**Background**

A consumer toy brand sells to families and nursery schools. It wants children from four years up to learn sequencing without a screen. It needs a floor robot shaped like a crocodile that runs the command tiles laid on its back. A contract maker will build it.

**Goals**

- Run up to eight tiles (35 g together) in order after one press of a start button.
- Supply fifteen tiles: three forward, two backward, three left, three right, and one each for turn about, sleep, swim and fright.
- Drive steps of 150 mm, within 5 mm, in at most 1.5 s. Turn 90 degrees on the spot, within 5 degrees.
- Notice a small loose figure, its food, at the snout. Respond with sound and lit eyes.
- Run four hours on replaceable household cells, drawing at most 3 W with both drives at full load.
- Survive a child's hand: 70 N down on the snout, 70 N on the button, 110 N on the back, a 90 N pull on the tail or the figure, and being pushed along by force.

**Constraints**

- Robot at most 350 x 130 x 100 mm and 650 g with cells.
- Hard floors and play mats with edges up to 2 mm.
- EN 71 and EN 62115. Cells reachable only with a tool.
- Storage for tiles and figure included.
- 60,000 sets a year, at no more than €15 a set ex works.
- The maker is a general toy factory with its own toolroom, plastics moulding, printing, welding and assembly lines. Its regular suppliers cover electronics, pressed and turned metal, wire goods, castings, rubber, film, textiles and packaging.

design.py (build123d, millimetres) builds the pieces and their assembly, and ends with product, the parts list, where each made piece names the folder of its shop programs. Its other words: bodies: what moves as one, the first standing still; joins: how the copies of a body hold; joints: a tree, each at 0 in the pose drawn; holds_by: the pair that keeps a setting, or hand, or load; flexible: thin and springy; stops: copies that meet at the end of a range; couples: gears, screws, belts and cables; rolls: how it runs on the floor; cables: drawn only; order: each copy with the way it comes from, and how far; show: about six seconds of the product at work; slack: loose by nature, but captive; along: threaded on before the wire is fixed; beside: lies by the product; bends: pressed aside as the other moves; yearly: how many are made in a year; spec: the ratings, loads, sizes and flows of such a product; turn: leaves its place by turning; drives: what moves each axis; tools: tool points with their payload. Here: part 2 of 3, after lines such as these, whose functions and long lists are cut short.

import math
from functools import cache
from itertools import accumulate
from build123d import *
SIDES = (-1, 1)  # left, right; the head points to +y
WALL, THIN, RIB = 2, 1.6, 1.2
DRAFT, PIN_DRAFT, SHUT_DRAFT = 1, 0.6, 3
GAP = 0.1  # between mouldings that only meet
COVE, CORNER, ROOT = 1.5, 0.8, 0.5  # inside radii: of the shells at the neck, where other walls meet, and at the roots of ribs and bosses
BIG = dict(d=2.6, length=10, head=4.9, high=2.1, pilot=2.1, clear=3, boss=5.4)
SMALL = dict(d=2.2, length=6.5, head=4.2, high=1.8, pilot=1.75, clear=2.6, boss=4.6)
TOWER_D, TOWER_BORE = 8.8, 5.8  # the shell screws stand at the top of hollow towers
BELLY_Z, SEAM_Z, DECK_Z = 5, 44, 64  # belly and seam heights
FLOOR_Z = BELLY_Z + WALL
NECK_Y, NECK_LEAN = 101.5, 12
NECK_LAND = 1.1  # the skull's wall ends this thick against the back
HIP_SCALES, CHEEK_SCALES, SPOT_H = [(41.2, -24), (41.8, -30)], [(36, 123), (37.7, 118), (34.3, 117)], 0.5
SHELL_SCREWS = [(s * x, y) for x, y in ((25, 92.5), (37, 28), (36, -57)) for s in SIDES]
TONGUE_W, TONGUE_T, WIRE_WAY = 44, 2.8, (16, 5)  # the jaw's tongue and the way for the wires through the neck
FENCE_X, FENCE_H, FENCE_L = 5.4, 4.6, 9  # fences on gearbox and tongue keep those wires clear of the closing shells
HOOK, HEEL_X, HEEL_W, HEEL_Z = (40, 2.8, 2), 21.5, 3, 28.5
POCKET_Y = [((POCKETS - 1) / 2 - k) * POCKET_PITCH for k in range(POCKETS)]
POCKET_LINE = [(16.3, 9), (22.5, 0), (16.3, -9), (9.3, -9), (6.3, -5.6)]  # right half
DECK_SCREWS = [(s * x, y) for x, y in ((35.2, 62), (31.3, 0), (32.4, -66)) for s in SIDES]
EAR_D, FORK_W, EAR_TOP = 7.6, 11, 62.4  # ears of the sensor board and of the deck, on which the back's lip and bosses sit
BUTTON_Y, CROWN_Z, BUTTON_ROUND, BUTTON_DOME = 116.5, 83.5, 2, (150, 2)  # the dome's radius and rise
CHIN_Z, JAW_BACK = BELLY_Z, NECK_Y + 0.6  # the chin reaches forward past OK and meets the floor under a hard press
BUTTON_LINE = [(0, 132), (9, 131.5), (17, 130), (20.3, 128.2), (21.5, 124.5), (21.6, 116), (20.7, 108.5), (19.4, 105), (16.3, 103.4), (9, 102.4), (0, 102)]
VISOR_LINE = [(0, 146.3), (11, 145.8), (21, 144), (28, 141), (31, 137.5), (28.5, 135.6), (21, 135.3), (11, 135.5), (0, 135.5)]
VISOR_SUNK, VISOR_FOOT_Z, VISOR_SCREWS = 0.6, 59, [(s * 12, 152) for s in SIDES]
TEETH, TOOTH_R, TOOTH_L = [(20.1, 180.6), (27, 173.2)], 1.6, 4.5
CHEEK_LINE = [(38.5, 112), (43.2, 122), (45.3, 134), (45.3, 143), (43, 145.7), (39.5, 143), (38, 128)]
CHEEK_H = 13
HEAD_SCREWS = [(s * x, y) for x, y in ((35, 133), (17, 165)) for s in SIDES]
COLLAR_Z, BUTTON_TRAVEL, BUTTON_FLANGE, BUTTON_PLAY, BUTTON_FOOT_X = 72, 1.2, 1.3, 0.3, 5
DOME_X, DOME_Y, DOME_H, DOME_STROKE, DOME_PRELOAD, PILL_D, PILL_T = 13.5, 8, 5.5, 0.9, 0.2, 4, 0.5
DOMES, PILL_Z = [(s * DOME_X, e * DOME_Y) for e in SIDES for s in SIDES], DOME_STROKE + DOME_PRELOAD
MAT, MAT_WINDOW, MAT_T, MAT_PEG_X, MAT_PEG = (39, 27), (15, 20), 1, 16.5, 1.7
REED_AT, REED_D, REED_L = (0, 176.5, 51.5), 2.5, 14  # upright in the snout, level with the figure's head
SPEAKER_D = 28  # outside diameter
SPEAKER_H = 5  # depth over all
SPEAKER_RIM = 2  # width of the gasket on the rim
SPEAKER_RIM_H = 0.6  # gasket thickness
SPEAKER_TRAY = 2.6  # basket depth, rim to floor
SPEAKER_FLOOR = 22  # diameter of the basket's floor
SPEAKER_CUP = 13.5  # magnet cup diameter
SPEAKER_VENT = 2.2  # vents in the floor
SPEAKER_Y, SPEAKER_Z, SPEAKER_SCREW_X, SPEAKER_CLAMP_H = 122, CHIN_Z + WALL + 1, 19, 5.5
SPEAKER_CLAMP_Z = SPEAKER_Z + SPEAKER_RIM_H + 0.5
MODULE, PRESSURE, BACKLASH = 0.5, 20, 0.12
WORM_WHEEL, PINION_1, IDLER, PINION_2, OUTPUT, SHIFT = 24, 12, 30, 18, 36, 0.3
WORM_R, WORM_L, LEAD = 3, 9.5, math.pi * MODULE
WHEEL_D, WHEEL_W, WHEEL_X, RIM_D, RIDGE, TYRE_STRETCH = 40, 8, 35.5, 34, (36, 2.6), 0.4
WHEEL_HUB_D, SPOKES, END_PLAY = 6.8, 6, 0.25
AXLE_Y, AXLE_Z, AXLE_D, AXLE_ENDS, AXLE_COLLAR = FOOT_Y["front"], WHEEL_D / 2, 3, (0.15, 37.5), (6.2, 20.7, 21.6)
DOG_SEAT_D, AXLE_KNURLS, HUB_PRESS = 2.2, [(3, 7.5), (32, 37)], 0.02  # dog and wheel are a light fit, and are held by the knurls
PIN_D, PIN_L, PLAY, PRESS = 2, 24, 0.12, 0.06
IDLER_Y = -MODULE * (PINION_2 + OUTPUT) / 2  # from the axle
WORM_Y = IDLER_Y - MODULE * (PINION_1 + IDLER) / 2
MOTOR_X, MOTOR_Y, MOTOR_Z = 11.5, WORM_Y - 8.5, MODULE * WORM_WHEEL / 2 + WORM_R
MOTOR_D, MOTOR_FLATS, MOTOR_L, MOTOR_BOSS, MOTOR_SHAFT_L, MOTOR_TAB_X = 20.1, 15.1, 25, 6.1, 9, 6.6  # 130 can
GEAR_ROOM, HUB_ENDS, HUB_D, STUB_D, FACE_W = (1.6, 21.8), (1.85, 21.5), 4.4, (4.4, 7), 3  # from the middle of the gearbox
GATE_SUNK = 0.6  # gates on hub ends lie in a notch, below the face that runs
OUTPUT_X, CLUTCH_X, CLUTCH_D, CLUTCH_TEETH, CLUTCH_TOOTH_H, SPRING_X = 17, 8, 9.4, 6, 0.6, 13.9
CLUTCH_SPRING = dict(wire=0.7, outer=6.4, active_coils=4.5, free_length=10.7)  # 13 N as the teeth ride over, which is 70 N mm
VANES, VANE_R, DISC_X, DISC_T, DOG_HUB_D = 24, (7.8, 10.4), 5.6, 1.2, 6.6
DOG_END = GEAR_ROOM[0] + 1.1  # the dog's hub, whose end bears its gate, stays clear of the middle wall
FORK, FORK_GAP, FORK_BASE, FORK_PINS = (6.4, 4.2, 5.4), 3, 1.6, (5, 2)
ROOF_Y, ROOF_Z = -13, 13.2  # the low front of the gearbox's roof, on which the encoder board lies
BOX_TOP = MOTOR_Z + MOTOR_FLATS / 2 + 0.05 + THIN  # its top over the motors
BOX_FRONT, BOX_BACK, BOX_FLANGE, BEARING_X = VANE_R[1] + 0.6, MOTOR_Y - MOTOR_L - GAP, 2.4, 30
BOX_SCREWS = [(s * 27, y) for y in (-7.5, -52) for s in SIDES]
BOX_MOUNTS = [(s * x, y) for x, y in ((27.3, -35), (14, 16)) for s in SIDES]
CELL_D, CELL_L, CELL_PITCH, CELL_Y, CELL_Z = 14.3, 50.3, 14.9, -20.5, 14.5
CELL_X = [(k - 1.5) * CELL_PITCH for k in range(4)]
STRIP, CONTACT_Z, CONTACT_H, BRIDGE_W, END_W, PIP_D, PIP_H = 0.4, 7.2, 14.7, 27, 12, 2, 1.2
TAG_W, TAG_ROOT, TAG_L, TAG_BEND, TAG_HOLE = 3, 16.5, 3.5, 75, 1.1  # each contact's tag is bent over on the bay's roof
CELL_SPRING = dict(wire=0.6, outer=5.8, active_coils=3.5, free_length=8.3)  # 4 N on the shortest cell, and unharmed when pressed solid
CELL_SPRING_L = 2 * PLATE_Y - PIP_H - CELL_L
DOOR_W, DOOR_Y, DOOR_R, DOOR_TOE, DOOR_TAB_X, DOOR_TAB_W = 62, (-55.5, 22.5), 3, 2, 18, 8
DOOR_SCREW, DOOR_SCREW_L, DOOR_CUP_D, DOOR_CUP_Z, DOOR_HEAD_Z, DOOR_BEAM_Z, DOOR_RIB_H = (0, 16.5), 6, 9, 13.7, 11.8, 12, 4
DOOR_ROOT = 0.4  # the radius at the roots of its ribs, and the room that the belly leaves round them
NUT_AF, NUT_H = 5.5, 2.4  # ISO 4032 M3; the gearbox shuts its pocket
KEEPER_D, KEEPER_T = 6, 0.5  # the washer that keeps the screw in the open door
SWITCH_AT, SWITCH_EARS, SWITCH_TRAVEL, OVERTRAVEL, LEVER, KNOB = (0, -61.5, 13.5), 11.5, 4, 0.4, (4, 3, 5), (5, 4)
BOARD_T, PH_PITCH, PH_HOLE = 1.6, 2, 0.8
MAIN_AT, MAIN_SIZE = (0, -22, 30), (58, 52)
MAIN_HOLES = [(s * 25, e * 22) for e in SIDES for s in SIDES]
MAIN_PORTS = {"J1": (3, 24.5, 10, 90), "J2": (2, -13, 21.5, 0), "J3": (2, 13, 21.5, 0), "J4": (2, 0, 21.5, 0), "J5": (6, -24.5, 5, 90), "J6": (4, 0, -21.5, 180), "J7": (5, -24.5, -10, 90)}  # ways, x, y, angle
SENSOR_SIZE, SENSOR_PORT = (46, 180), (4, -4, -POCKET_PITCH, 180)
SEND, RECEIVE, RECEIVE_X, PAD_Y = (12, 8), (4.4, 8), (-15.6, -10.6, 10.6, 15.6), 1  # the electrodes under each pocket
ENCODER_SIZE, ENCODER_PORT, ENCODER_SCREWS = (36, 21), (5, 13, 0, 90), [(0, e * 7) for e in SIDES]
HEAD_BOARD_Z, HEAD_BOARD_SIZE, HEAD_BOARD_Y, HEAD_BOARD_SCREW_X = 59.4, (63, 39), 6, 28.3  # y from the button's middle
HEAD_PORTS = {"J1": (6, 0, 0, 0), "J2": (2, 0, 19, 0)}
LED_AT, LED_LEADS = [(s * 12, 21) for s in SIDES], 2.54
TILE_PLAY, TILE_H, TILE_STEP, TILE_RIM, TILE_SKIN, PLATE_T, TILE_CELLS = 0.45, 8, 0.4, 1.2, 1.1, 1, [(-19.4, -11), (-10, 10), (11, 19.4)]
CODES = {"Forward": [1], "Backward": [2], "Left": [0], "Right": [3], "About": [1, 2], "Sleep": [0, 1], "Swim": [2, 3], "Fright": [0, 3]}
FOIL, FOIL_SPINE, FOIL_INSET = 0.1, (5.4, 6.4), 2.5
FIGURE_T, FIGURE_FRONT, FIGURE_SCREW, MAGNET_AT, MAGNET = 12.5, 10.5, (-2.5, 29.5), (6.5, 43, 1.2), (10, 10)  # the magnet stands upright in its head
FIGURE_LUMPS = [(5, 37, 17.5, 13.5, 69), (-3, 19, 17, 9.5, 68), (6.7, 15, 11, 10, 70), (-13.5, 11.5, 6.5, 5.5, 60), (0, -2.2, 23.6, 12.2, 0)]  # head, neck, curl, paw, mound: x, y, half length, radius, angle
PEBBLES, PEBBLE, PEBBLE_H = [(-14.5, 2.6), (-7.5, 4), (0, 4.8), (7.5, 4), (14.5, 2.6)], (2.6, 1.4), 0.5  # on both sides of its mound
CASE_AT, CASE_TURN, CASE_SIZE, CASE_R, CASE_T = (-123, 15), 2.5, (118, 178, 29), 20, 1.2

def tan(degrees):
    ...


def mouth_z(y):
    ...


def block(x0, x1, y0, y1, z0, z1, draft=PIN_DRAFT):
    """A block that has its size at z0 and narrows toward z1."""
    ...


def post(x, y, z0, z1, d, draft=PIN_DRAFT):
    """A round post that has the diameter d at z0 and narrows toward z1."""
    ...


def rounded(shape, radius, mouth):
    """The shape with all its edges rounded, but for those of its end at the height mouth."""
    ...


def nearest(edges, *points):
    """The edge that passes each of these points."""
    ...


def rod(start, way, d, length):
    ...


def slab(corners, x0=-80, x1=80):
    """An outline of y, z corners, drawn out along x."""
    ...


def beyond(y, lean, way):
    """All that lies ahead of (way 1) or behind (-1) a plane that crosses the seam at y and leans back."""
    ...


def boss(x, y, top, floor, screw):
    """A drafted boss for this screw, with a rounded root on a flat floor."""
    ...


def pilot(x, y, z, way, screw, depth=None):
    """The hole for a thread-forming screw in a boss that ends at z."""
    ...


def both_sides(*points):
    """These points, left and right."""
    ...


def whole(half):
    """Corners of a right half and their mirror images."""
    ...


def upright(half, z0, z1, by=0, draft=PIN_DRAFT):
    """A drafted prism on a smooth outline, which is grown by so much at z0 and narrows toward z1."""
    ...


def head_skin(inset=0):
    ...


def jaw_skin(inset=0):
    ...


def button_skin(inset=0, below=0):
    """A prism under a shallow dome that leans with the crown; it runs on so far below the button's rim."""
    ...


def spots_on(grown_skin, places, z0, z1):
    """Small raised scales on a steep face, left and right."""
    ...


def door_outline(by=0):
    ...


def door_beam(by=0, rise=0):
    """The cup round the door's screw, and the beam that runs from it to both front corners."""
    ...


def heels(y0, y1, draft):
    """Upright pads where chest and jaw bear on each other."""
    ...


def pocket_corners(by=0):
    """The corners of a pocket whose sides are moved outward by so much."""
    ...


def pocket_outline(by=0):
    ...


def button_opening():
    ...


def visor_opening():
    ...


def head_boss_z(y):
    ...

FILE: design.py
def tooth(x, y):
    z = mouth_z(y)
    with BuildPart() as fang:
        with BuildSketch(Plane.XZ):
            Polygon((0, -TOOTH_L), (0.8, -TOOTH_L), (TOOTH_R, 0), (0.5, TOOTH_L), (0, TOOTH_L), align=None)
        revolve(axis=Axis.Z)
    return Pos(x, y, z) * fang.part


def make_head():
    board_top, top = HEAD_BOARD_Z + BOARD_T, CROWN_Z + 10
    with BuildPart() as room:
        add(head_skin(WALL))
        add(beyond(NECK_Y + 1.5 * GAP + NECK_LAND, NECK_LEAN, -1), mode=Mode.SUBTRACT)
        extrude(room.faces().filter_by(GeomType.PLANE).sort_by_distance((0, NECK_Y, SEAM_Z + 10))[0], amount=2 * NECK_LAND, dir=(0, -1, 0))
        add(upright(BUTTON_LINE, COLLAR_Z, top, THIN - 0.2, -PIN_DRAFT), mode=Mode.SUBTRACT)  # the collar that guides the button
        add([post(x, y, head_boss_z(y), top, BIG["boss"], -PIN_DRAFT) for x, y in HEAD_SCREWS]
            + [post(side * HEAD_BOARD_SCREW_X, BUTTON_Y, board_top, top, SMALL["boss"], -PIN_DRAFT) for side in SIDES]
            + [post(x, y, VISOR_FOOT_Z, top, SMALL["boss"], -PIN_DRAFT) for x, y in VISOR_SCREWS], mode=Mode.SUBTRACT)  # bosses
    with BuildPart() as head:
        add(head_skin())
        add(spots_on(head_skin(-SPOT_H), CHEEK_SCALES, 55, 80).solids())
        add(beyond(NECK_Y + 1.5 * GAP, NECK_LEAN, -1), mode=Mode.SUBTRACT)
        add(room.part, mode=Mode.SUBTRACT)
        add([button_opening(), visor_opening()], mode=Mode.SUBTRACT)
        add([tooth(side * x, y) for x, y in TEETH for side in SIDES])
        add([post(x, y, head_boss_z(y), head_boss_z(y) + 3, BIG["boss"], -PIN_DRAFT) for x, y in HEAD_SCREWS])
        add([pilot(x, y, head_boss_z(y), 1, BIG, 10) for x, y in HEAD_SCREWS]
            + [pilot(side * HEAD_BOARD_SCREW_X, BUTTON_Y, board_top, 1, SMALL, 10) for side in SIDES]
            + [pilot(x, y, VISOR_FOOT_Z, 1, SMALL, 6) for x, y in VISOR_SCREWS], mode=Mode.SUBTRACT)
    return head.part


def cheek(side):
    rings = []
    for down, tuck, shrink in ((0, 0, 1), (CHEEK_H, 5.5, 0.6)):
        points = [(side * (x - tuck), 133 + (y - 133) * shrink) for x, y in CHEEK_LINE]
        rings.append(Wire([Edge.make_spline([Vector(x, y, mouth_z(y) - down) for x, y in points[-1:] + points[:-1]], periodic=True)]))
    return Solid.make_loft(rings, ruled=True)


def sound_holes():
    pitch = 3.9
    spots = [((i + j / 2) * pitch, j * pitch * math.sin(math.radians(60))) for i in range(-4, 5) for j in range(-4, 5)]
    return [(x, SPEAKER_Y + y) for x, y in spots if math.hypot(x, y) < SPEAKER_D / 2 - 3.5]


def reed_sleeve():
    """Slit toward the rear for the lower lead."""
    x, y, z = REED_AT
    with BuildPart() as sleeve:
        add(post(x, y, z + 3, CHIN_Z, REED_D + 2 * RIB, -PIN_DRAFT))
        add([post(x, y, z + 4, CHIN_Z - 1, REED_D + 0.35), block(x - 0.9, x + 0.9, y - 5, y, z + 4, CHIN_Z - 1)], mode=Mode.SUBTRACT)
    return sleeve.part


def neck_brace(side, foot):
    """A rib from the heel to the tower of the nearest head screw."""
    start, (x, y) = Vector(side * HEEL_X, JAW_BACK), HEAD_SCREWS[0]
    span = Vector(side * abs(x), y) - start
    return Plane(start, x_dir=span, z_dir=(0, 0, 1)) * block(1, span.length - 3.5, -THIN / 2, THIN / 2, SEAM_Z + 4.5, foot, -PIN_DRAFT)


def tower_mouths():
    """Where the rear towers' bores run out of the jaw's steep sides."""
    return [block(x, x + math.copysign(10, x), y - TOWER_BORE / 2, y + TOWER_BORE / 2, mouth_z(y) - CHEEK_H - 4, 0, -DRAFT) for x, y in HEAD_SCREWS[:2]]


def fences(y, z):
    """Two ribs between which the wires to the head lie."""
    return [block(side * FENCE_X, side * (FENCE_X + THIN), y - FENCE_L / 2, y + FENCE_L / 2, z - 0.5, z + FENCE_H) for side in SIDES]


def make_jaw():
    floor, front = CHIN_Z + WALL, SHELL_SCREWS[1]
    clamp_z = SPEAKER_CLAMP_Z + SPEAKER_CLAMP_H - THIN
    with BuildPart() as room:
        add(jaw_skin(WALL))
        add(beyond(JAW_BACK + WALL, DRAFT, -1), mode=Mode.SUBTRACT)
        add([*(post(x, y, mouth_z(y) - 0.2, CHIN_Z - 1, TOWER_D, -PIN_DRAFT) for x, y in HEAD_SCREWS), *(neck_brace(side, CHIN_Z - 1) for side in SIDES)], mode=Mode.SUBTRACT)
        back, (tower_x, tower_y) = JAW_BACK + WALL, HEAD_SCREWS[1]
        fillet(nearest(room.edges(), (0, back, floor), *both_sides((HEEL_X - 1, back, HEEL_Z), (HEEL_X - 4, back, floor + 1))), COVE)
        nook = [(HEEL_X + 2, back, HEEL_Z), (tower_x - 4, back, HEEL_Z), ((HEEL_X + tower_x) / 2 + 1, SPEAKER_Y - 5, 2 * floor)]  # between brace, back wall and side
        fillet(nearest(room.edges(), *both_sides(*nook, *((x, tower_y - TOWER_D / 2, SEAM_Z - 5) for x in (tower_x, tower_x - 4)), (*HEAD_SCREWS[3], floor))), ROOT)
        add([reed_sleeve(), *(boss(side * SPEAKER_SCREW_X, SPEAKER_Y, clamp_z, floor, SMALL) for side in SIDES)], mode=Mode.SUBTRACT)
    with BuildPart() as jaw:
        add(jaw_skin())
        add([cheek(side) for side in SIDES])
        add(beyond(JAW_BACK, DRAFT, -1), mode=Mode.SUBTRACT)
        add(room.part, mode=Mode.SUBTRACT)
        add([neck_brace(side, SEAM_Z - 1) for side in SIDES])  # they stand up into the head
        with BuildSketch(Plane.XY.offset(SEAM_Z - TONGUE_T)):  # the tongue that the body shells clamp
            with Locations((0, front[1])):
                SlotCenterToCenter(2 * front[0], TOWER_D)
                Rectangle(TONGUE_W, JAW_BACK + 1 - front[1], align=(Align.CENTER, Align.MIN))
            with Locations(*SHELL_SCREWS[:2]):
                Circle(BIG["clear"] / 2, mode=Mode.SUBTRACT)
        extrude(amount=TONGUE_T)
        add(fences(JAW_BACK + 1 - FENCE_L / 2, SEAM_Z))
        hook_y = NECK_Y - WALL - 1.5 * GAP
        add([block(-HOOK[0] / 2, HOOK[0] / 2, hook_y - HOOK[1], hook_y, SEAM_Z - TONGUE_T, SEAM_Z - TONGUE_T - HOOK[2]), *heels(NECK_Y + GAP / 2, JAW_BACK + 1, PIN_DRAFT)])
        fillet(nearest(jaw.edges(), *((0, y, SEAM_Z - TONGUE_T) for y in (hook_y - HOOK[1], JAW_BACK))), ROOT)  # the roots of hook and tongue
        with BuildSketch(Plane((0, SPEAKER_Y, 0), x_dir=(1, 0, 0), z_dir=(0, -1, 0))):  # the speaker's seat
            r = SPEAKER_D / 2
            Polygon((r - 2, floor - 0.5), (r + 1.4, floor - 0.5), (r + 1.4, SPEAKER_Z + 2), (r + 0.15, SPEAKER_Z + 2), (r + 0.15, SPEAKER_Z), (r - 2, SPEAKER_Z), align=None)
        revolve(axis=Axis((0, SPEAKER_Y, 0), (0, 0, 1)))
        add([post(x, y, CHIN_Z - 1, floor + 0.5, 2.5, 0) for x, y in sound_holes()], mode=Mode.SUBTRACT)
        add([post(x, y, head_boss_z(y) - WALL, CHIN_Z - 1, TOWER_BORE, -PIN_DRAFT) for x, y in HEAD_SCREWS]
            + [post(x, y, head_boss_z(y), head_boss_z(y) + 2, BIG["boss"] + 0.4, 0) for x, y in HEAD_SCREWS] + tower_mouths(), mode=Mode.SUBTRACT)
        add([post(x, y, head_boss_z(y) - 3, head_boss_z(y) + 1, BIG["clear"], 0) for x, y in HEAD_SCREWS]
            + [pilot(side * SPEAKER_SCREW_X, SPEAKER_Y, clamp_z, -1, SMALL, 5.8) for side in SIDES], mode=Mode.SUBTRACT)
    return jaw.part


def behind_skirt():
    return upright(VISOR_LINE, VISOR_FOOT_Z - 3, COLLAR_Z + 6, 0, 1.5).moved(Pos(0, -THIN - 0.4))


def visor_skirt():
    """The wall below the visor's lower edge."""
    with BuildPart() as skirt:
        add(block(-16, 16, VISOR_LINE[0][1] - 6, VISOR_LINE[0][1] + 2, VISOR_FOOT_Z - THIN, COLLAR_Z + 5, -SHUT_DRAFT))
        add(behind_skirt(), mode=Mode.SUBTRACT)
    return skirt.part


def visor_foot():
    with BuildPart() as foot:
        with BuildSketch(Plane.XY.offset(VISOR_FOOT_Z - THIN)):
            with Locations((0, VISOR_SCREWS[0][1] - 3.6)):
                RectangleRounded(31.6, 14, 1.5)
            with Locations(*VISOR_SCREWS):
                Circle(SMALL["clear"] / 2, mode=Mode.SUBTRACT)
        extrude(amount=THIN)
        add(behind_skirt().moved(Pos(0, 0.3)), mode=Mode.SUBTRACT)
    return foot.part


def make_visor():
    """Smoked; the eye LEDs shine through it."""
    with BuildPart() as room:
        add(head_skin(VISOR_SUNK + THIN))
        add(visor_skirt(), mode=Mode.SUBTRACT)
    with BuildPart() as visor:
        add(block(-40, 40, VISOR_LINE[-1][1] + 1, VISOR_LINE[0][1] + 0.5, VISOR_FOOT_Z - 1, CROWN_Z + 10, 0))
        add(head_skin(VISOR_SUNK), mode=Mode.INTERSECT)
        add(room.part, mode=Mode.SUBTRACT)
        extrude(visor.faces().sort_by(Axis.Y)[0], amount=2, dir=(0, -1, -0.1))  # a blunt edge under the brow
        add(upright(VISOR_LINE, VISOR_FOOT_Z - 1.2, CROWN_Z + 10, -1.5 * GAP), mode=Mode.INTERSECT)
        add(visor_foot())
    return visor.part


def make_ok_button():
    """The letters on its top are printed."""
    board_top, rim, top, t = HEAD_BOARD_Z + BOARD_T, COLLAR_Z - THIN, CROWN_Z + 10, 0.5
    stem_z = board_top + DOME_H - DOME_PRELOAD
    with BuildPart() as cells:  # between four ribs from wall to wall, which cross on the domes
        add(button_skin(THIN, rim - board_top))
        for x, y in ((side * DOME_X, BUTTON_Y + side * DOME_Y) for side in SIDES):
            add([block(-25, 25, y - t, y + t, board_top, top, -PIN_DRAFT), block(x - t, x + t, BUTTON_Y - 20, BUTTON_Y + 20, board_top, top, -PIN_DRAFT)], mode=Mode.SUBTRACT)
    with BuildPart() as button:
        add([button_skin(), upright(BUTTON_LINE, rim, COLLAR_Z, BUTTON_FLANGE - BUTTON_PLAY)])
        add(block(-DOME_X - 2.5, DOME_X + 2.5, BUTTON_Y - DOME_Y - 2.5, BUTTON_Y + DOME_Y + 2.5, stem_z, COLLAR_Z, -SHUT_DRAFT))  # the ribs reach down to the domes
        add([block(side * BUTTON_FOOT_X - 1.5, side * BUTTON_FOOT_X + 1.5, y - 2, y + 2, board_top + BUTTON_TRAVEL, COLLAR_Z, -SHUT_DRAFT)
             for side in SIDES for y in (BUTTON_Y - DOME_Y, BUTTON_Y + DOME_Y)])  # and have feet that stop on the board
        add([rounded(cell, ROOT, board_top) for cell in cells.solids()], mode=Mode.SUBTRACT)
    return button.part


def make_button_mat():
    """Four springs of soft silicone, 40 Shore A, of about 1 N each."""
    r, pill_top = PILL_D / 2, PILL_Z + PILL_T
    with BuildPart() as dome:
        with BuildSketch(Plane.XZ):
            Polygon((0, pill_top), (r, pill_top), (r, 3), (2.5, 3), (4.2, MAT_T), (4.2, MAT_T / 2), (4.9, MAT_T / 2), (4.9, MAT_T), (2.9, 3.35), (2.8, DOME_H), (0, DOME_H), align=None)
        revolve(axis=Axis.Z)
    with BuildPart() as mat:
        with BuildSketch():
            RectangleRounded(*MAT, 5)
            RectangleRounded(*MAT_WINDOW, 1, mode=Mode.SUBTRACT)
            with Locations(*DOMES):
                Circle(4.2, mode=Mode.SUBTRACT)
        extrude(amount=MAT_T)
        with Locations(*DOMES):
            add(dome.part)
        add([post(side * MAT_PEG_X, 0, 0.5, -2.4, MAT_PEG + 0.3, 0) for side in SIDES])
        add([block(-DOME_X, DOME_X, e * DOME_Y - 0.6, e * DOME_Y + 0.6, -0.1, 0.3) for e in SIDES], mode=Mode.SUBTRACT)  # lets the air out
    return mat.part


def make_speaker_clamp():
    r = SPEAKER_D / 2
    with BuildPart() as clamp:
        with BuildSketch(Plane.XY.offset(SPEAKER_CLAMP_H - THIN)):
            SlotCenterToCenter(2 * SPEAKER_SCREW_X, 7)
            with Locations(*[(side * SPEAKER_SCREW_X, 0) for side in SIDES]):
                Circle(SMALL["clear"] / 2, mode=Mode.SUBTRACT)
        extrude(amount=THIN)
        add(post(0, 0, SPEAKER_CLAMP_H, 0, 2 * r, DRAFT))
        add(post(0, 0, 0, SPEAKER_CLAMP_H, 2 * (r - THIN), DRAFT), mode=Mode.SUBTRACT)
    return clamp.part


# ---------------------------------------------------------------- Drive

def gear_outline(teeth, shift=0, turn=0):
    """Involute teeth, one of them on +x, or turned by so many pitches."""
    pitch, angle = MODULE * teeth / 2, math.radians(PRESSURE)
    base, tip, root = pitch * math.cos(angle), pitch + MODULE * (1 + shift), pitch - MODULE * (1.25 - shift)
    start = max(base, root)

    def point(r, k, flank):
        rolled = math.acos(min(base / r, 1))
        half = (LEAD / 2 + 2 * shift * MODULE * math.tan(angle) - BACKLASH / 2) / (2 * pitch) + math.tan(angle) - angle - math.tan(rolled) + rolled
        a = 2 * math.pi * (k + turn) / teeth + flank * half
        return Vector(r * math.cos(a), r * math.sin(a))

    edges = []
    for k in range(teeth):
        up, down = ([point(r, k, flank) for r in (start, (2 * start + tip) / 3, tip)] for flank in (-1, 1))
        edges += [Edge.make_three_point_arc(*up), Edge.make_line(up[2], down[2]), Edge.make_three_point_arc(*down[::-1])]
        gap = [down[0], *([point(root, k, 1), point(root, k + 1, -1)] if root < base else []), point(start, k + 1, -1)]
        edges += [Edge.make_line(a, b) for a, b in zip(gap, gap[1:])]
    return Face(Wire(edges))


def gate_notch():
    """In the end of a gear's stub."""
    return block(0, 4, -0.8, 0.8, HUB_ENDS[1] - GATE_SUNK, HUB_ENDS[1] + 1, -SHUT_DRAFT)


def compound_gear(wheel, pinion, at, stub_d):
    """A wheel with a pinion beside it, between a long hub and a stout stub that space it from the walls."""
    with BuildPart() as gear:
        with BuildSketch(Plane.XY.offset(at)):
            add(wheel)
        extrude(amount=FACE_W)
        with BuildSketch(Plane.XY.offset(at + FACE_W)):
            add(pinion)
        extrude(amount=FACE_W + 1)
        add([post(0, 0, end, at + 1, d, -PIN_DRAFT) for end, d in zip(HUB_ENDS, (HUB_D, stub_d))])
        add(post(0, 0, 0, HUB_ENDS[1] + 1, PIN_D + PLAY, 0), mode=Mode.SUBTRACT)
        add([post(0, 0, land, end, PIN_D + PLAY, -PIN_DRAFT) for land, end in zip((at - 1, at + 2 * FACE_W - 0.5), HUB_ENDS)], mode=Mode.SUBTRACT)  # it runs on the land under its teeth
        add([post(0, 0, HUB_ENDS[0] + 0.4, HUB_ENDS[0], PIN_D + PLAY, -40), gate_notch()], mode=Mode.SUBTRACT)
    return gear.part


def make_worm_wheel():
    return compound_gear(gear_outline(WORM_WHEEL), gear_outline(PINION_1, SHIFT, 0.5), MOTOR_X - FACE_W / 2, STUB_D[0])


def make_idler_gear():
    return compound_gear(gear_outline(IDLER, -SHIFT), gear_outline(PINION_2, 0, 0.5), OUTPUT_X - FACE_W - 0.5, STUB_D[1])


def clutch_teeth(by=0):
    """Radial teeth with flanks of 45 degrees, standing on the clutch's face."""
    high, half = CLUTCH_TOOTH_H + 2 * by, 0.9 + by
    corners = [(-half - 0.2, -0.2), (half + 0.2, -0.2), (half - high, high), (high - half, high)]
    return [Pos(0, 0, CLUTCH_X) * Rot(0, 0, 360 * k / CLUTCH_TEETH) * slab(corners, 2.6 - 4 * by, CLUTCH_D / 2 - 0.3 + 20 * by) for k in range(CLUTCH_TEETH)]


def make_output_gear():
    """It runs on the axle from the clutch's face to under its teeth; the spring lies in a groove round that sleeve."""
    outer, inner = CLUTCH_SPRING["outer"], CLUTCH_SPRING["outer"] - 2 * CLUTCH_SPRING["wire"]
    with BuildPart() as gear:
        with BuildSketch(Plane.XY.offset(OUTPUT_X)):
            add(gear_outline(OUTPUT))
        extrude(amount=FACE_W)
        add(post(0, 0, CLUTCH_X, OUTPUT_X, CLUTCH_D, -PIN_DRAFT))
        add(post(0, 0, SPRING_X, HUB_ENDS[1], outer + 0.5, -PIN_DRAFT), mode=Mode.SUBTRACT)
        add(post(0, 0, SPRING_X, OUTPUT_X + FACE_W - 0.4, inner - 0.15))
        add([post(0, 0, 0, HUB_ENDS[1], AXLE_D + PLAY, 0), post(0, 0, SPRING_X - 0.5, 0, AXLE_D + PLAY, -PIN_DRAFT)], mode=Mode.SUBTRACT)
        add(clutch_teeth(0.04), mode=Mode.SUBTRACT)
    return gear.part


def make_clutch_dog():
    """With the encoder's disc; it is black, so that the vanes stop the light."""
    (root, tip), near = VANE_R, DISC_X - DISC_T / 2
    with BuildPart() as dog:
        with BuildSketch(Plane.XY.offset(near)):
            Circle(tip)
            with PolarLocations(root, VANES):
                Rectangle(tip, math.pi * (root + tip) / (2 * VANES), align=(Align.MIN, Align.CENTER), mode=Mode.SUBTRACT)
        extrude(amount=DISC_T)
        add([post(0, 0, CLUTCH_X, DISC_X, CLUTCH_D, -DRAFT), post(0, 0, DOG_END, DISC_X, DOG_HUB_D, -DRAFT)])
        add([post(0, 0, 0, OUTPUT_X, DOG_SEAT_D - HUB_PRESS, 0), post(0, 0, CLUTCH_X - 0.15, CLUTCH_X, DOG_SEAT_D - HUB_PRESS, -45)], mode=Mode.SUBTRACT)
        add(clutch_teeth())
    return dog.part


def coil(size, length):
    """A coil spring, as fitted."""
    with BuildPart() as spring:
        with BuildSketch():
            Circle(size["outer"] / 2)
            Circle(size["outer"] / 2 - size["wire"], mode=Mode.SUBTRACT)
        extrude(amount=length)
    return spring.part


def make_clutch_spring():
    return coil(CLUTCH_SPRING, AXLE_COLLAR[1] - SPRING_X)


def axle_profile():
    """Radius and length. The dog is pressed up to a shoulder, which sets the clutch's spring; knurls under dog and wheel carry the torque."""
    (start, end), (collar, near, far), r, seat = AXLE_ENDS, AXLE_COLLAR, AXLE_D / 2, DOG_SEAT_D / 2
    return [(0, start), (seat - 0.2, start), (seat, start + 0.2), (seat, CLUTCH_X), (r, CLUTCH_X), (r, near), (collar / 2, near), (collar / 2, far), (r, far), (r, end - 0.3), (r - 0.3, end), (0, end)]


def make_axle():
    with BuildPart() as axle:
        with BuildSketch(Plane.XZ):
            Polygon(*axle_profile(), align=None)
        revolve(axis=Axis.Z)
    return axle.part


def make_worm():
    """Single start, right hand; z = 0 is where it meets the wheel, with a groove toward +x. Its blind bore seats on the shaft's end."""
    tip, root, start = WORM_R + MODULE, WORM_R - 1.25 * MODULE, MOTOR_Y + THIN + 0.5 - WORM_Y
    half = [(r, LEAD / 4 + BACKLASH / 4 + (r - WORM_R) * tan(PRESSURE)) for r in (root, tip + 0.2)]
    section = Face(Wire.make_polygon([(r, 0, z) for r, z in (*half, *((r, -z) for r, z in half[::-1]))]))
    groove = Solid.sweep(section, Wire([Edge.make_helix(LEAD, LEAD, WORM_R)]), is_frenet=True)
    with BuildPart() as worm:
        add(Rot(0, 0, 45) * post(0, 0, start, start + WORM_L, 2 * tip, 0))
        chamfer(worm.edges().filter_by(GeomType.CIRCLE), 0.9)
        for k in range(math.floor(start / LEAD) - 1, math.ceil((start + WORM_L) / LEAD) + 1):
            add(Pos(0, 0, k * LEAD) * groove, mode=Mode.SUBTRACT, clean=False)
        add([post(0, 0, start - 1, MOTOR_Y + MOTOR_SHAFT_L - WORM_Y, PIN_D - PRESS, 0), post(0, 0, start, start + 0.3, PIN_D + 0.55, 46)], mode=Mode.SUBTRACT, clean=False)
    return worm.part


def shaft_seats():
    """Bores for axles and gear pins, which lie in the split of the gearbox."""
    reach = PIN_L + 2 * GAP
    axles = [rod((side * (CLUTCH_X - 1), 0, 0), (side, 0, 0), AXLE_D + PLAY, BEARING_X + 1 - CLUTCH_X) for side in SIDES]
    return [*axles, rod((-CLUTCH_X, 0, 0), (1, 0, 0), DOG_SEAT_D + PLAY, 2 * CLUTCH_X), *(rod((-reach, y, 0), (1, 0, 0), PIN_D + PLAY / 2, 2 * reach) for y in (IDLER_Y, WORM_Y))]


def gearbox_flange(way):
    """The rim along the split, with the axle bearings and the ears for the screws."""
    side_x = GEAR_ROOM[1] + THIN
    with BuildPart() as flange:
        with BuildSketch():
            with Locations((0, (WORM_Y + IDLER_Y) / 2)):
                RectangleRounded(2 * (PIN_L + 1.6), IDLER_Y - WORM_Y + 6, 1)
            for x, y in BOX_SCREWS + BOX_MOUNTS[:2] * (way < 0):
                with Locations((x - math.copysign(3, x), y)):
                    SlotCenterToCenter(6, BIG["boss"] + 0.6 + 0.8 * (way < 0))
            if way < 0:
                with Locations(*[(x, y - 3) for x, y in BOX_MOUNTS[2:]]):
                    SlotCenterToCenter(6, BIG["boss"] + 2, rotation=90)
        extrude(amount=way * BOX_FLANGE)
        add([rod((side * (side_x - 1), 0, -way * 0.2), (side, 0, 0), AXLE_D + 2 * WALL, BEARING_X - side_x + 1) for side in SIDES])
        add(block(-40, 40, -70, 30, 0, -way * 10, 0), mode=Mode.SUBTRACT)
    return flange.part


def roof_windows():
    """For the two photo-interrupters, and for the pins of the encoder board's socket."""
    (w, l, _), (ways, x, y, _) = FORK, ENCODER_PORT
    forks = [block(side * DISC_X - w / 2 - 0.3, side * DISC_X + w / 2 + 0.3, -l / 2 - 0.3, l / 2 + 0.3, ROOF_Z, ROOF_Z - THIN - 1, -DRAFT) for side in SIDES]
    return [*forks, block(x - 1.3, x + 1.3, y - ways * PH_PITCH / 2 - 0.5, y + ways * PH_PITCH / 2 + 0.5, ROOF_Z, ROOF_Z - THIN - 1, -DRAFT)]


def roofed(x0, x1, y0, y1, under, radius):
    """A rounded room between these walls that reaches from the split to so far under the roof's top, which falls from the motors to the encoder board."""
    roof = [(BOX_BACK - 5, BOX_TOP), (MOTOR_Y + THIN, BOX_TOP), (ROOF_Y, ROOF_Z), (BOX_FRONT + 5, ROOF_Z)]
    with BuildPart() as room:
        add(block(x0, x1, y0, y1, 0, BOX_TOP + 1))
        add(slab([*((y, z - under) for y, z in roof), (BOX_FRONT + 5, -1), (BOX_BACK - 5, -1)]), mode=Mode.INTERSECT)
    return rounded(room.part, radius, 0)

def make_gearbox_top():
    (inside, outside), wall_y, side_x = GEAR_ROOM, MOTOR_Y + THIN, GEAR_ROOM[1] + THIN
    with BuildPart() as top:
        add(roofed(-side_x, side_x, BOX_BACK - THIN, BOX_FRONT + THIN, 0, CORNER + THIN))
        add(fences(MOTOR_Y - FENCE_L, BOX_TOP))
        fillet(top.edges(Select.NEW), ROOT)
        add([gearbox_flange(1), *(block(side * outside, side * (BEARING_X - 0.3), -THIN / 2, THIN / 2, 1, 9) for side in SIDES)])  # ribs over the axle bearings
        add([post(x, y, 0, BIG["length"] - 1, BIG["boss"]) for x, y in BOX_SCREWS])
        for side in SIDES:
            x = side * MOTOR_X
            add([roofed(side * inside, side * outside, wall_y, BOX_FRONT, THIN, CORNER), roofed(side * (inside - 0.4), side * outside, BOX_BACK - 0.15, MOTOR_Y + 0.15, THIN, CORNER)], mode=Mode.SUBTRACT)
            add([rod((x, MOTOR_Y - 1, MOTOR_Z), (0, 1, 0), MOTOR_BOSS + GAP, 4), block(x - MOTOR_BOSS / 2 - 0.15, x + MOTOR_BOSS / 2 + 0.15, MOTOR_Y - 1, wall_y + 1, 0, MOTOR_Z)], mode=Mode.SUBTRACT)
            add(terminal_window(side), mode=Mode.SUBTRACT)
        add([post(x, y, ROOF_Z - 7, ROOF_Z - 1, SMALL["boss"], -DRAFT) for x, y in ENCODER_SCREWS])
        add([*shaft_seats(), *roof_windows()], mode=Mode.SUBTRACT)
        add([pilot(x, y, 0, 1, BIG, 8.2) for x, y in BOX_SCREWS] + [pilot(x, y, ROOF_Z, -1, SMALL) for x, y in ENCODER_SCREWS], mode=Mode.SUBTRACT)
    return top.part


def terminal_window(side):
    return block(side * MOTOR_X - MOTOR_TAB_X - 1.8, side * MOTOR_X + MOTOR_TAB_X + 1.8, BOX_BACK - 4, BOX_BACK + 1, 0, MOTOR_Z + MOTOR_BOSS / 2 + 0.3, SHUT_DRAFT)


def make_gearbox_bottom():
    (inside, outside), wall_y, side_x = GEAR_ROOM, MOTOR_Y + THIN, GEAR_ROOM[1] + THIN
    deep, can_z = BOX_FRONT, MOTOR_Z - MOTOR_FLATS / 2
    with BuildPart() as bottom:
        with BuildSketch():  # the plate under the motors
            with Locations((0, BOX_BACK - THIN)):
                RectangleRounded(2 * side_x, WORM_Y + THIN - BOX_BACK, CORNER + THIN, align=(Align.CENTER, Align.MIN))
        extrude(amount=-THIN, taper=PIN_DRAFT)
        add(rounded(block(-side_x, side_x, MOTOR_Y, BOX_FRONT + THIN, 0, -deep - THIN), CORNER + THIN, 0))
        fillet(nearest(bottom.edges(), (0, MOTOR_Y, -THIN)), CORNER)
        add(gearbox_flange(-1))
        for side in SIDES:
            x = side * MOTOR_X
            add(rounded(block(side * inside, side * outside, wall_y, BOX_FRONT, 0, -deep), CORNER, 0), mode=Mode.SUBTRACT)
            add([block(x - 9.9, x + 9.9, y - RIB / 2, y + RIB / 2, 0, can_z, 0) for y in (MOTOR_Y - 3, MOTOR_Y - 17)])  # the can lies on two ribs, which also locate the top
            add(block(x - MOTOR_BOSS / 2, x + MOTOR_BOSS / 2, MOTOR_Y + 0.2, wall_y, 0, MOTOR_Z - MOTOR_BOSS / 2 - 0.05))  # a finger shuts the slot under the motor's boss
        add(shaft_seats(), mode=Mode.SUBTRACT)
        add([post(x, y, 1, -4, BIG["clear"], 0) for x, y in BOX_SCREWS + BOX_MOUNTS], mode=Mode.SUBTRACT)
    return bottom.part


def rim_line(by=0):
    """Radius and height along the wheel's rim, with the ridge that keeps the tyre on."""
    half = [(RIDGE[0] / 2, RIDGE[1] / 2 - 0.5), (RIM_D / 2, RIDGE[1] / 2), (RIM_D / 2 - 0.07, WHEEL_W / 2)]
    return [(r + by, -z) for r, z in half[::-1]] + [(r + by, z) for r, z in half]


def make_wheel():
    """+z is the outer face. Its hub runs against the end of the bearing, and keeps the axle from going inward."""
    half, r, hub, hub_z = WHEEL_W / 2, RIM_D / 2, WHEEL_HUB_D / 2, BEARING_X + END_PLAY - WHEEL_X
    bore_end, bore, lean = AXLE_ENDS[1] - WHEEL_X, (AXLE_D - HUB_PRESS) / 2, 0.1
    with BuildPart() as pocket:  # between two spokes
        with BuildSketch(Plane.XZ):
            Polygon((hub, hub_z), (hub + lean, half - THIN), (r - THIN - 2 * lean, half - THIN), (r - THIN, hub_z), align=None)
        revolve(axis=Axis.Z, revolution_arc=360 / SPOKES)
        add([Rot(0, 0, a) * block(0, r, -RIB / 2, RIB / 2, half - 1, hub_z - 1) for a in (0, 360 / SPOKES)], mode=Mode.SUBTRACT)
    with BuildPart() as wheel:
        with BuildSketch(Plane.XZ):
            Polygon((0, bore_end), (bore, bore_end), (bore, hub_z + 1.4), (bore + 0.4, hub_z), (hub - 0.5 - lean, hub_z), (hub - 0.5, -half), *rim_line(), (0, half), align=None)
        revolve(axis=Axis.Z)
        with PolarLocations(0, SPOKES):
            add(rounded(pocket.part, CORNER, hub_z), mode=Mode.SUBTRACT)
    return wheel.part


def make_tyre():
    half, out = WHEEL_W / 2, WHEEL_D / 2
    with BuildPart() as tyre:
        with BuildSketch(Plane.XZ) as section:
            Polygon((out, -half), (out, half), *rim_line(-TYRE_STRETCH)[::-1], align=None)
            fillet(section.vertices().group_by(Axis.X)[-1], 1.5)
        revolve(axis=Axis.Z)
        for way, turn in ((1, 0), (-1, 7.5)):  # tread blocks on both shoulders
            add([Rot(0, 0, a + turn) * block(out - 0.8, out + 1, -0.7, 0.7, way, way * (half + 1), -DRAFT) for a in range(0, 360, 15)], mode=Mode.SUBTRACT)
    return tyre.part


# ---------------------------------------------------------------- Supply

def make_battery_door():
    """It hooks in at the rear and swings shut; the screw stays in it, by a washer that lies in the top of the cup."""
    with BuildPart() as door:
        with BuildSketch(Plane.XY.offset(BELLY_Z)):
            add(door_outline())
        extrude(amount=WALL)
        add([*door_beam(), *(block(x + (CELL_PITCH - RIB) / 2, x + (CELL_PITCH + RIB) / 2, CELL_Y - 22, CELL_Y + 22, FLOOR_Z, FLOOR_Z + DOOR_RIB_H) for x in CELL_X[:-1])])
        fillet(door.faces().filter_by(Plane.XY).sort_by(Axis.Z)[1].inner_wires().edges(), DOOR_ROOT)
        add([post(*DOOR_SCREW, BELLY_Z, DOOR_HEAD_Z, 6.2), post(*DOOR_SCREW, BELLY_Z, DOOR_CUP_Z, 3.2, 0), post(*DOOR_SCREW, DOOR_CUP_Z, DOOR_CUP_Z - KEEPER_T - GAP, KEEPER_D + 0.3, 0)], mode=Mode.SUBTRACT)
        y, toe_z = DOOR_Y[0], FLOOR_Z + GAP
        for side in SIDES:  # toes that lie on the floor of the belly
            corners = [(y + THIN, FLOOR_Z), (y, FLOOR_Z), (y, toe_z), (y - DOOR_TOE + 0.6, toe_z), (y - DOOR_TOE, toe_z + 0.4), (y - DOOR_TOE, toe_z + THIN), (y + THIN, toe_z + THIN)]
            add(slab(corners, side * DOOR_TAB_X - DOOR_TAB_W / 2, side * DOOR_TAB_X + DOOR_TAB_W / 2))
    return door.part


def tag_top():
    """The height of a contact before its tag is bent."""
    return TAG_ROOT + math.radians(TAG_BEND) * 1.5 * STRIP + TAG_L


def tag_frame():
    """On the middle of the bent tag's end, with y along the tag."""
    return Pos(0, TAG_ROOT, 2 * STRIP) * Rot(TAG_BEND, 0, 0) * Pos(0, TAG_L, -1.5 * STRIP)


def contact(width, pips, wired=False, bent=True):
    """A stiff plate with a raised pip for each cell, which a plus pole bears on or a spring stands round."""
    y, lean = CELL_Z - CONTACT_Z, 45
    tag_end = tag_frame() if bent else Pos(0, tag_top(), STRIP / 2)
    with BuildPart() as plate:
        with BuildSketch():
            Polygon(*whole([(width / 2, 0), (width / 2, CONTACT_H), (TAG_W / 2, CONTACT_H), (TAG_W / 2, TAG_ROOT if bent else tag_top())]), align=None)
        extrude(amount=STRIP)
        if bent:
            revolve(plate.faces().sort_by(Axis.Y)[-1], Axis((0, TAG_ROOT, 2 * STRIP), (1, 0, 0)), TAG_BEND)
            add(tag_end * block(-TAG_W / 2, TAG_W / 2, -TAG_L, 0, -STRIP / 2, STRIP / 2, 0))
        if wired:
            add(tag_end * post(0, -TAG_W / 2, -STRIP, STRIP, TAG_HOLE, 0), mode=Mode.SUBTRACT)
        add([post(x, y, STRIP + PIP_H, STRIP, PIP_D, -lean) for x in pips])
        add([post(x, y, PIP_H, 0, PIP_D, -lean) for x in pips], mode=Mode.SUBTRACT)
    return plate.part


def make_bridge_contact(bent=True):
    return contact(BRIDGE_W, [side * CELL_PITCH / 2 for side in SIDES], bent=bent)


def make_end_contact(bent=True):
    return contact(END_W, [0], wired=True, bent=bent)


def make_cell_spring():
    return coil(CELL_SPRING, CELL_SPRING_L)


def make_power_slider():
    """z = 0 lies on the floor of the belly."""
    high = SWITCH_AT[2] - FLOOR_Z - 0.2
    with BuildPart() as slider:
        with BuildSketch():
            RectangleRounded(KNOB[0] + 2 * SWITCH_TRAVEL, KNOB[1] + 3, 1)
        extrude(amount=1.4)
        add([block(-KNOB[0] / 2, KNOB[0] / 2, -KNOB[1] / 2, KNOB[1] / 2, 0, -WALL - 1), block(-LEVER[0] / 2 - RIB, LEVER[0] / 2 + RIB, -LEVER[1] / 2 - RIB, LEVER[1] / 2 + RIB, 1, high)])
        add(block(-LEVER[0] / 2 - GAP / 2, LEVER[0] / 2 + GAP / 2, -LEVER[1] / 2 - GAP / 2, LEVER[1] / 2 + GAP / 2, high - LEVER[2] - GAP, high + 1, -PIN_DRAFT), mode=Mode.SUBTRACT)
    return slider.part


# ---------------------------------------------------------------- Boards

def port_pins(ways, x, y, angle):
    return [Vector(x, y) + Vector((k - (ways - 1) / 2) * PH_PITCH, 0).rotate(Axis.Z, angle) for k in range(ways)]


def bare_board(outline, holes):
    with BuildPart() as board:
        with BuildSketch():
            add(outline)
            for d, places in holes:
                with Locations(*places):
                    Circle(d / 2, mode=Mode.SUBTRACT)
        extrude(amount=BOARD_T)
    return board.part


def main_outline():
    with BuildSketch() as outline:
        RectangleRounded(*MAIN_SIZE, 2)
    return outline.sketch


def board_ears():
    """Tabs from the sensor board's edge round the deck's six screws."""
    with BuildSketch() as ears:
        for x, y in DECK_SCREWS:
            with Locations((x - math.copysign(7, x), y)):
                SlotCenterToCenter(14, EAR_D)
    return ears.sketch


def sensor_outline():
    with BuildSketch() as outline:
        RectangleRounded(*SENSOR_SIZE, 4)
        add(board_ears())
        fillet([v for v in outline.vertices() if abs(abs(v.X) - SENSOR_SIZE[0] / 2) < 0.01 and abs(v.Y) < POCKET_Y[0]], 1)
    return outline.sketch


def head_outline():
    with BuildSketch() as outline:
        with Locations((0, HEAD_BOARD_Y)):
            Rectangle(*HEAD_BOARD_SIZE)
        chamfer(outline.vertices().group_by(Axis.Y)[-1], 12)
        chamfer(outline.vertices().group_by(Axis.Y)[0], 8)
    return outline.sketch


def encoder_outline():
    with BuildSketch() as outline:
        RectangleRounded(*ENCODER_SIZE, 2)
    return outline.sketch


def fork_pins(side):
    """Anode, cathode, collector and emitter; the lamp is the outer prong, so the left part is the right one turned half round."""
    across, along = FORK_PINS
    return [(side * (DISC_X + s * across / 2), side * e * along / 2) for s, e in ((1, 1), (1, -1), (-1, -1), (-1, 1))]


def make_main_board():
    return bare_board(main_outline(), [(SMALL["clear"], MAIN_HOLES), (PH_HOLE, [p for port in MAIN_PORTS.values() for p in port_pins(*port)])])


def make_sensor_board():
    """It hangs parts side down; the pads on its flat side lie under the pockets."""
    return bare_board(sensor_outline(), [(SMALL["clear"], DECK_SCREWS), (PH_HOLE, port_pins(*SENSOR_PORT))])


def make_head_board():
    leads = [(x + side * LED_LEADS / 2, y) for x, y in LED_AT for side in SIDES]
    return bare_board(head_outline(), [(SMALL["clear"], [(side * HEAD_BOARD_SCREW_X, 0) for side in SIDES]), (MAT_PEG, [(side * MAT_PEG_X, 0) for side in SIDES]),
                                       (PH_HOLE, [p for port in HEAD_PORTS.values() for p in port_pins(*port)]), (0.9, leads)])


def make_encoder_board():
    """The photo-interrupters hang under it, through the gearbox's roof."""
    return bare_board(encoder_outline(), [(SMALL["clear"], ENCODER_SCREWS), (PH_HOLE, [*port_pins(*ENCODER_PORT), *fork_pins(-1), *fork_pins(1)])])


# ---------------------------------------------------------------- Tiles, figure and case

def tile_core(x0, x1, way):
    """One cell of a tile's side, drawn along z; the outer ones widen, which leaves the end posts blunt."""
    mouth, side = way * 10, math.copysign(1, x0 + x1)
    with BuildPart() as core:
        add(block(x0 + GAP, x1 - GAP, 0, TILE_H, way * RIB / 2, mouth, -PIN_DRAFT))
        if x0 + x1:
            add(block(side * 18, side * 24, 0, TILE_H, way * 2, mouth, -PIN_DRAFT))
        add(block(-25, 25, PLATE_T + FOIL + TILE_SKIN, TILE_H - TILE_SKIN, way * RIB / 2, mouth, -PIN_DRAFT), mode=Mode.INTERSECT)
    return rounded(core.part, ROOT, mouth)


def tile(steps):
    """Cored from both long sides to a web; steps are the raised faces on its top."""
    with BuildPart() as piece:
        add(pocket_outline(-TILE_PLAY))
        extrude(amount=TILE_H)
        for outline, high in steps:
            with BuildSketch(Plane.XY.offset(TILE_H)):
                add(outline)
            extrude(amount=high)
        with BuildSketch():
            add(pocket_outline(-TILE_PLAY - TILE_RIM))
            with Locations((0, POCKET_LINE[0][1] - TILE_PLAY - TILE_RIM)):  # room for the stub of the plate's gate
                Rectangle(4, 0.9)
        extrude(amount=PLATE_T, mode=Mode.SUBTRACT)
        with BuildSketch():  # room for the foil
            add(pocket_outline(GAP - FOIL_INSET))
        extrude(amount=PLATE_T + FOIL, mode=Mode.SUBTRACT)
        for way in SIDES:
            add([Rot(90, 0, 0) * tile_core(x0, x1, way) for x0, x1 in TILE_CELLS], mode=Mode.SUBTRACT)
    return piece.part


def make_arrow_tile():
    """Forward, backward, left or right, as printed on the middle one of five scales."""
    with BuildSketch() as middle:
        Polygon(*whole([(8, 7.8), (12.7, 1.4), (8.3, -4.4)])[::-1], align=None)
    with BuildSketch() as ends:
        Polygon((21, 0), (16.7, 6.3), (13.8, 1.5), (18.4, -3.8), align=None)
        Polygon((13.1, 0.7), (9, -5), (10.3, -7.7), (15.7, -7.7), (17.8, -4.7), align=None)
        mirror(about=Plane.YZ)
    return tile([(middle.sketch, 2 * TILE_STEP), (ends.sketch, TILE_STEP)])


def make_action_tile():
    """Turn about, sleep, swim or fright, as printed on its panel."""
    return tile([(pocket_outline(-TILE_PLAY - TILE_RIM), 2 * TILE_STEP)])


def make_tile_plate():
    """The foil with the command's code sticks on its hidden face."""
    with BuildPart() as plate:
        add(pocket_outline(-TILE_PLAY - TILE_RIM - GAP))
        extrude(amount=PLATE_T)
    return plate.part


def code_outline(command):
    """A pad over the sending electrode, a finger over each one that is to receive, and a spine that joins them clear of the others."""
    places = [RECEIVE_X[k] for k in CODES[command]]
    (front, edge), rear = FOIL_SPINE, PAD_Y - SEND[1] / 2
    left, right = min(0, *places), max(0, *places)
    with BuildSketch() as outline:
        for x, width in [(0, SEND[0]), *((x, RECEIVE[0] - 1.2) for x in places)]:
            with Locations((x, rear)):
                Rectangle(width, edge - rear, align=(Align.CENTER, Align.MIN))
        with Locations((left, front)):
            Rectangle(right - left, edge - front, align=(Align.MIN, Align.MIN))
        Polygon(*pocket_corners(-FOIL_INSET), align=None, mode=Mode.INTERSECT)
    return outline.sketch


def make_code(command):
    """Self-adhesive aluminium foil."""
    with BuildPart() as foil:
        add(code_outline(command))
        extrude(amount=FOIL)
    return foil.part


def lump(x, y, length, radius, angle, way, inset):
    """A spheroid whose middle lies just past the split, which gives it draft."""
    with BuildPart() as egg:
        with BuildSketch():
            Ellipse(length - inset, radius - inset)
            Rectangle(60, 30, align=(Align.CENTER, Align.MIN), mode=Mode.INTERSECT)
        revolve(axis=Axis.X)
    return Pos(x, y, way * (FIGURE_T - FIGURE_LUMPS[0][3])) * Rot(0, 0, angle) * Rot(-way * 90, 0, 0) * egg.part


def figure_skin(way, inset=0):
    """The half on the side way of z = 0; it stands on y = 0."""
    with BuildPart() as half:
        for size in FIGURE_LUMPS:
            add(lump(*size, way, inset))
        add(block(-40, 40, inset, 70, -way * min(inset, 0.5), 20 if way > 0 else inset - FIGURE_FRONT), mode=Mode.INTERSECT)
    return half.part


def magnet_cage(by=0):
    """The room for the magnet, or with by the walls round it. It stands in the back half, and the boss behind the mouth shuts it."""
    (x, y, _), w, h = MAGNET_AT, MAGNET[0] / 2 + 0.2 + by, MAGNET[1] / 2 + 0.2 + by
    return block(x - w, x + w, y - h, y + h, -1, 14, -PIN_DRAFT if by else PIN_DRAFT)


def figure_room(way):
    x, y, z = MAGNET_AT
    with BuildPart() as room:
        add(figure_skin(way, THIN))
        fillet(room.faces().sort_by(Axis.Y)[0].edges().sort_by(SortBy.LENGTH)[-1], CORNER)  # round the sole
        if way > 0:
            add(rounded(magnet_cage(RIB), CORNER + RIB, -1), mode=Mode.SUBTRACT)
            fillet(room.edges(Select.NEW).filter_by_position(Axis.Z, 0, 14), ROOT)
        else:
            add(post(*FIGURE_LUMPS[0][:2], -4, -15, 16, -25), mode=Mode.SUBTRACT)
        add(post(*FIGURE_SCREW, 0, way * 15, SMALL["boss"] + 2.6 * (way > 0), -PIN_DRAFT), mode=Mode.SUBTRACT)
    if way < 0:
        return [room.part]
    with BuildPart() as seat:  # the magnet lies on a rib
        add(figure_skin(way, THIN))
        add(magnet_cage(), mode=Mode.INTERSECT)
        add(block(x - 0.5, x + 0.5, y - MAGNET[1], y + MAGNET[1], z + MAGNET[0] / 2 + GAP, 14, -PIN_DRAFT), mode=Mode.SUBTRACT)
        fillet(seat.edges().filter_by_position(Axis.Z, 0, 14), ROOT)
    return [room.part, seat.part]


def figure_half(way):
    with BuildPart() as pebbles:
        with BuildSketch(Plane.XY.offset(way * 2)):
            with Locations(*PEBBLES):
                SlotOverall(2 * PEBBLE[0], 2 * PEBBLE[1])
        extrude(amount=way * 10, taper=DRAFT)
        add(lump(*FIGURE_LUMPS[-1], way, -PEBBLE_H), mode=Mode.INTERSECT)
    with BuildPart() as half:
        add([figure_skin(way), *pebbles.solids()])
        add(figure_room(way), mode=Mode.SUBTRACT)
        with BuildSketch(Plane.XY.offset(way * 3)):  # the curl is wound like a fern
            with Locations(FIGURE_LUMPS[2][:2]):
                Circle(6)
                with Locations((-0.4, -0.3)):
                    Circle(4.5, mode=Mode.SUBTRACT)
        groove = extrude(amount=way * 10, mode=Mode.PRIVATE)
        add(groove - figure_skin(way, 0.5), mode=Mode.SUBTRACT)
    return half.part


def make_figure_back():
    with BuildPart() as back:
        add(figure_half(1))
        add([post(*FIGURE_SCREW, THIN, 15, SMALL["head"] + 0.5, -PIN_DRAFT), post(*FIGURE_SCREW, -1, 3, SMALL["clear"], 0)], mode=Mode.SUBTRACT)
    return back.part


def make_figure_front():
    with BuildPart() as mouth:  # an open mouth round a ball of a tongue
        with BuildSketch(Plane.XZ):
            with BuildLine():
                ThreePointArc((0, -8), (2.4, -7.3), (4, -5.6))
                Polyline((4, -5.6), (6, -5.6), (10.5, -15), (0, -15), (0, -8))
            make_face()
        revolve(axis=Axis.Z)
    with BuildPart() as front:
        add(figure_half(-1))
        add(Pos(*FIGURE_LUMPS[0][:2]) * mouth.part, mode=Mode.SUBTRACT)
        add(pilot(*FIGURE_SCREW, 0, -1, SMALL, 5.6), mode=Mode.SUBTRACT)
    return front.part


def make_case_tray():
    w, l, h = CASE_SIZE
    with BuildPart() as tray:
        with BuildSketch():
            RectangleRounded(w - 2 * CASE_T - 0.2, l - 2 * CASE_T - 0.2, CASE_R - CASE_T)
        extrude(amount=h - CASE_T)
        fillet(tray.edges().group_by(Axis.Z)[0], 3)
        offset(amount=-CASE_T, openings=tray.faces().sort_by(Axis.Z)[-1])
        with BuildSketch(Plane.XY.offset(h - 10)):  # hanging loop
            with Locations((0, -l / 2 - 1)):
                Ellipse(7.5, 4.5)
                with Locations((0, -0.6)):
                    Ellipse(5.3, 2.3, mode=Mode.SUBTRACT)
        extrude(amount=1.5)
    return tray.part


def make_case_lid():
    w, l, h = CASE_SIZE
    with BuildPart() as lid:
        with BuildSketch(Plane.XY.offset(h)):
            RectangleRounded(w, l, CASE_R)
        extrude(amount=-7)
        fillet(lid.edges().group_by(Axis.Z)[-1], 1)
        with BuildSketch(Plane.XY.offset(h - CASE_T)):
            RectangleRounded(w - 2 * CASE_T, l - 2 * CASE_T, CASE_R - CASE_T)
        extrude(amount=-7, mode=Mode.SUBTRACT)
        with Locations(*[(w / 2 + 0.4, y, h - 6) for y in (-52, 0, 52)]):  # hinges
            Box(2, 19, 2)
        with Locations((-w / 2 - 0.4, 0, h - 7)):  # latch
            Box(2, 27, 11)
        with Locations(*[(-w / 2 - 1.4, 0, h - down) for down in (4, 7, 10)]):  # its grip ribs
            Box(1.2, 27, 1)
    return lid.part


# ---------------------------------------------------------------- Bought parts

def tapping_screw(size):
    r, head = size["d"] / 2, size["head"] / 2
    with BuildPart() as screw:
        with BuildSketch(Plane.XZ):
            Polygon((0, -size["length"]), (0.2 * r, -size["length"]), (r, 1.6 * r - size["length"]), (r, 0), (head, 0), (head, 0.55 * size["high"]), (0.67 * head, size["high"]), (0, size["high"]), align=None)
        revolve(axis=Axis.Z)
        with Locations((0, 0, size["high"])):
            Box(head * 1.1, 0.5, size["high"], mode=Mode.SUBTRACT)
            Box(0.5, head * 1.1, size["high"], mode=Mode.SUBTRACT)
    return screw.part


def make_shell_screw():
    return tapping_screw(BIG)


def make_small_screw():
    return tapping_screw(SMALL)


def make_door_screw():
    with BuildPart() as screw:
        with BuildSketch(Plane.XZ):
            Polygon((0, -DOOR_SCREW_L), (1.15, -DOOR_SCREW_L), (1.5, 0.4 - DOOR_SCREW_L), (1.5, 0), (2.8, 0), (2.8, 1.1), (1.6, 2.4), (0, 2.4), align=None)
        revolve(axis=Axis.Z)
        with Locations((0, 0, 2.4)):
            Box(3, 0.6, 2.6, mode=Mode.SUBTRACT)
            Box(0.6, 3, 2.6, mode=Mode.SUBTRACT)
    return screw.part


def make_retaining_washer():
    """It grips in the screw's thread, which is drawn plain."""
    with BuildPart() as washer:
        with BuildSketch():
            Circle(KEEPER_D / 2)
            Circle(1.5, mode=Mode.SUBTRACT)
        extrude(amount=KEEPER_T)
    return washer.part


def make_door_nut():
    with BuildPart() as nut:
        with BuildSketch():
            RegularPolygon(NUT_AF / 2, 6, major_radius=False)
            Circle(1.5, mode=Mode.SUBTRACT)
        extrude(amount=NUT_H)
    return nut.part


def make_gear_pin():
    with BuildPart() as pin:
        Cylinder(PIN_D / 2, PIN_L, align=(Align.CENTER, Align.CENTER, Align.MIN))
        chamfer(pin.edges().filter_by(GeomType.CIRCLE), 0.2)
    return pin.part


def make_cell():
    with BuildPart() as cell:
        Cylinder(CELL_D / 2, CELL_L - 1.2, align=(Align.CENTER, Align.CENTER, Align.MIN))
        chamfer(cell.edges().filter_by(GeomType.CIRCLE), 0.4)
        Cylinder(2.55, CELL_L, align=(Align.CENTER, Align.CENTER, Align.MIN))
    return cell.part


def make_motor():
    """Its front lies on z = 0 and the flats face y."""
    with BuildPart() as motor:
        for top, length, less in ((0, MOTOR_L - 5, 0), (5 - MOTOR_L, 5, 1)):  # can, end cap
            with BuildSketch(Plane.XY.offset(top)):
                Circle((MOTOR_D - less) / 2)
                Rectangle(MOTOR_D, MOTOR_FLATS - less, mode=Mode.INTERSECT)
            extrude(amount=-length)
        fillet(motor.faces().sort_by(Axis.Z)[-1].edges(), 0.9)
        add(post(0, 0, -MOTOR_L - 1.5, THIN, MOTOR_BOSS, 0))
        add(post(0, 0, -2.6, 2, PIN_D + 0.04, 0), mode=Mode.SUBTRACT)
        with Locations(*[(side * MOTOR_TAB_X, 0, -MOTOR_L - 1.5) for side in SIDES]):
            Box(0.4, 2, 3)
    return motor.part


def make_motor_shaft():
    with BuildPart() as shaft:
        add(post(0, 0, -2.5, MOTOR_SHAFT_L, PIN_D, 0))
        chamfer(shaft.edges().group_by(Axis.Z)[-1], 0.2)
    return shaft.part


def make_speaker_basket():
    a, b, g = SPEAKER_D / 2 - SPEAKER_RIM - 0.8, SPEAKER_FLOOR / 2, -SPEAKER_RIM_H
    with BuildPart() as basket:
        with BuildSketch(Plane.XZ):  # 0.5 mm sheet, pressed to a tray with a flat rim
            with BuildLine():
                Polyline((0, -SPEAKER_TRAY), (b, -SPEAKER_TRAY), (a, g), (SPEAKER_D / 2, g), (SPEAKER_D / 2, g - 0.5), (a + 0.5, g - 0.5), (b + 0.4, -SPEAKER_TRAY - 0.5), (0, -SPEAKER_TRAY - 0.5), close=True)
            make_face()
        revolve(axis=Axis.Z)
        with PolarLocations((SPEAKER_CUP + SPEAKER_FLOOR) / 4, 6):
            Cylinder(SPEAKER_VENT / 2, 100, mode=Mode.SUBTRACT)
        with Locations((0, 0, -SPEAKER_H)):
            Cylinder(SPEAKER_CUP / 2, SPEAKER_H - SPEAKER_TRAY, align=(Align.CENTER, Align.CENTER, Align.MIN))  # the magnet in its cup
        fillet(basket.edges().group_by(Axis.Z)[0], 0.5)
    return basket.part
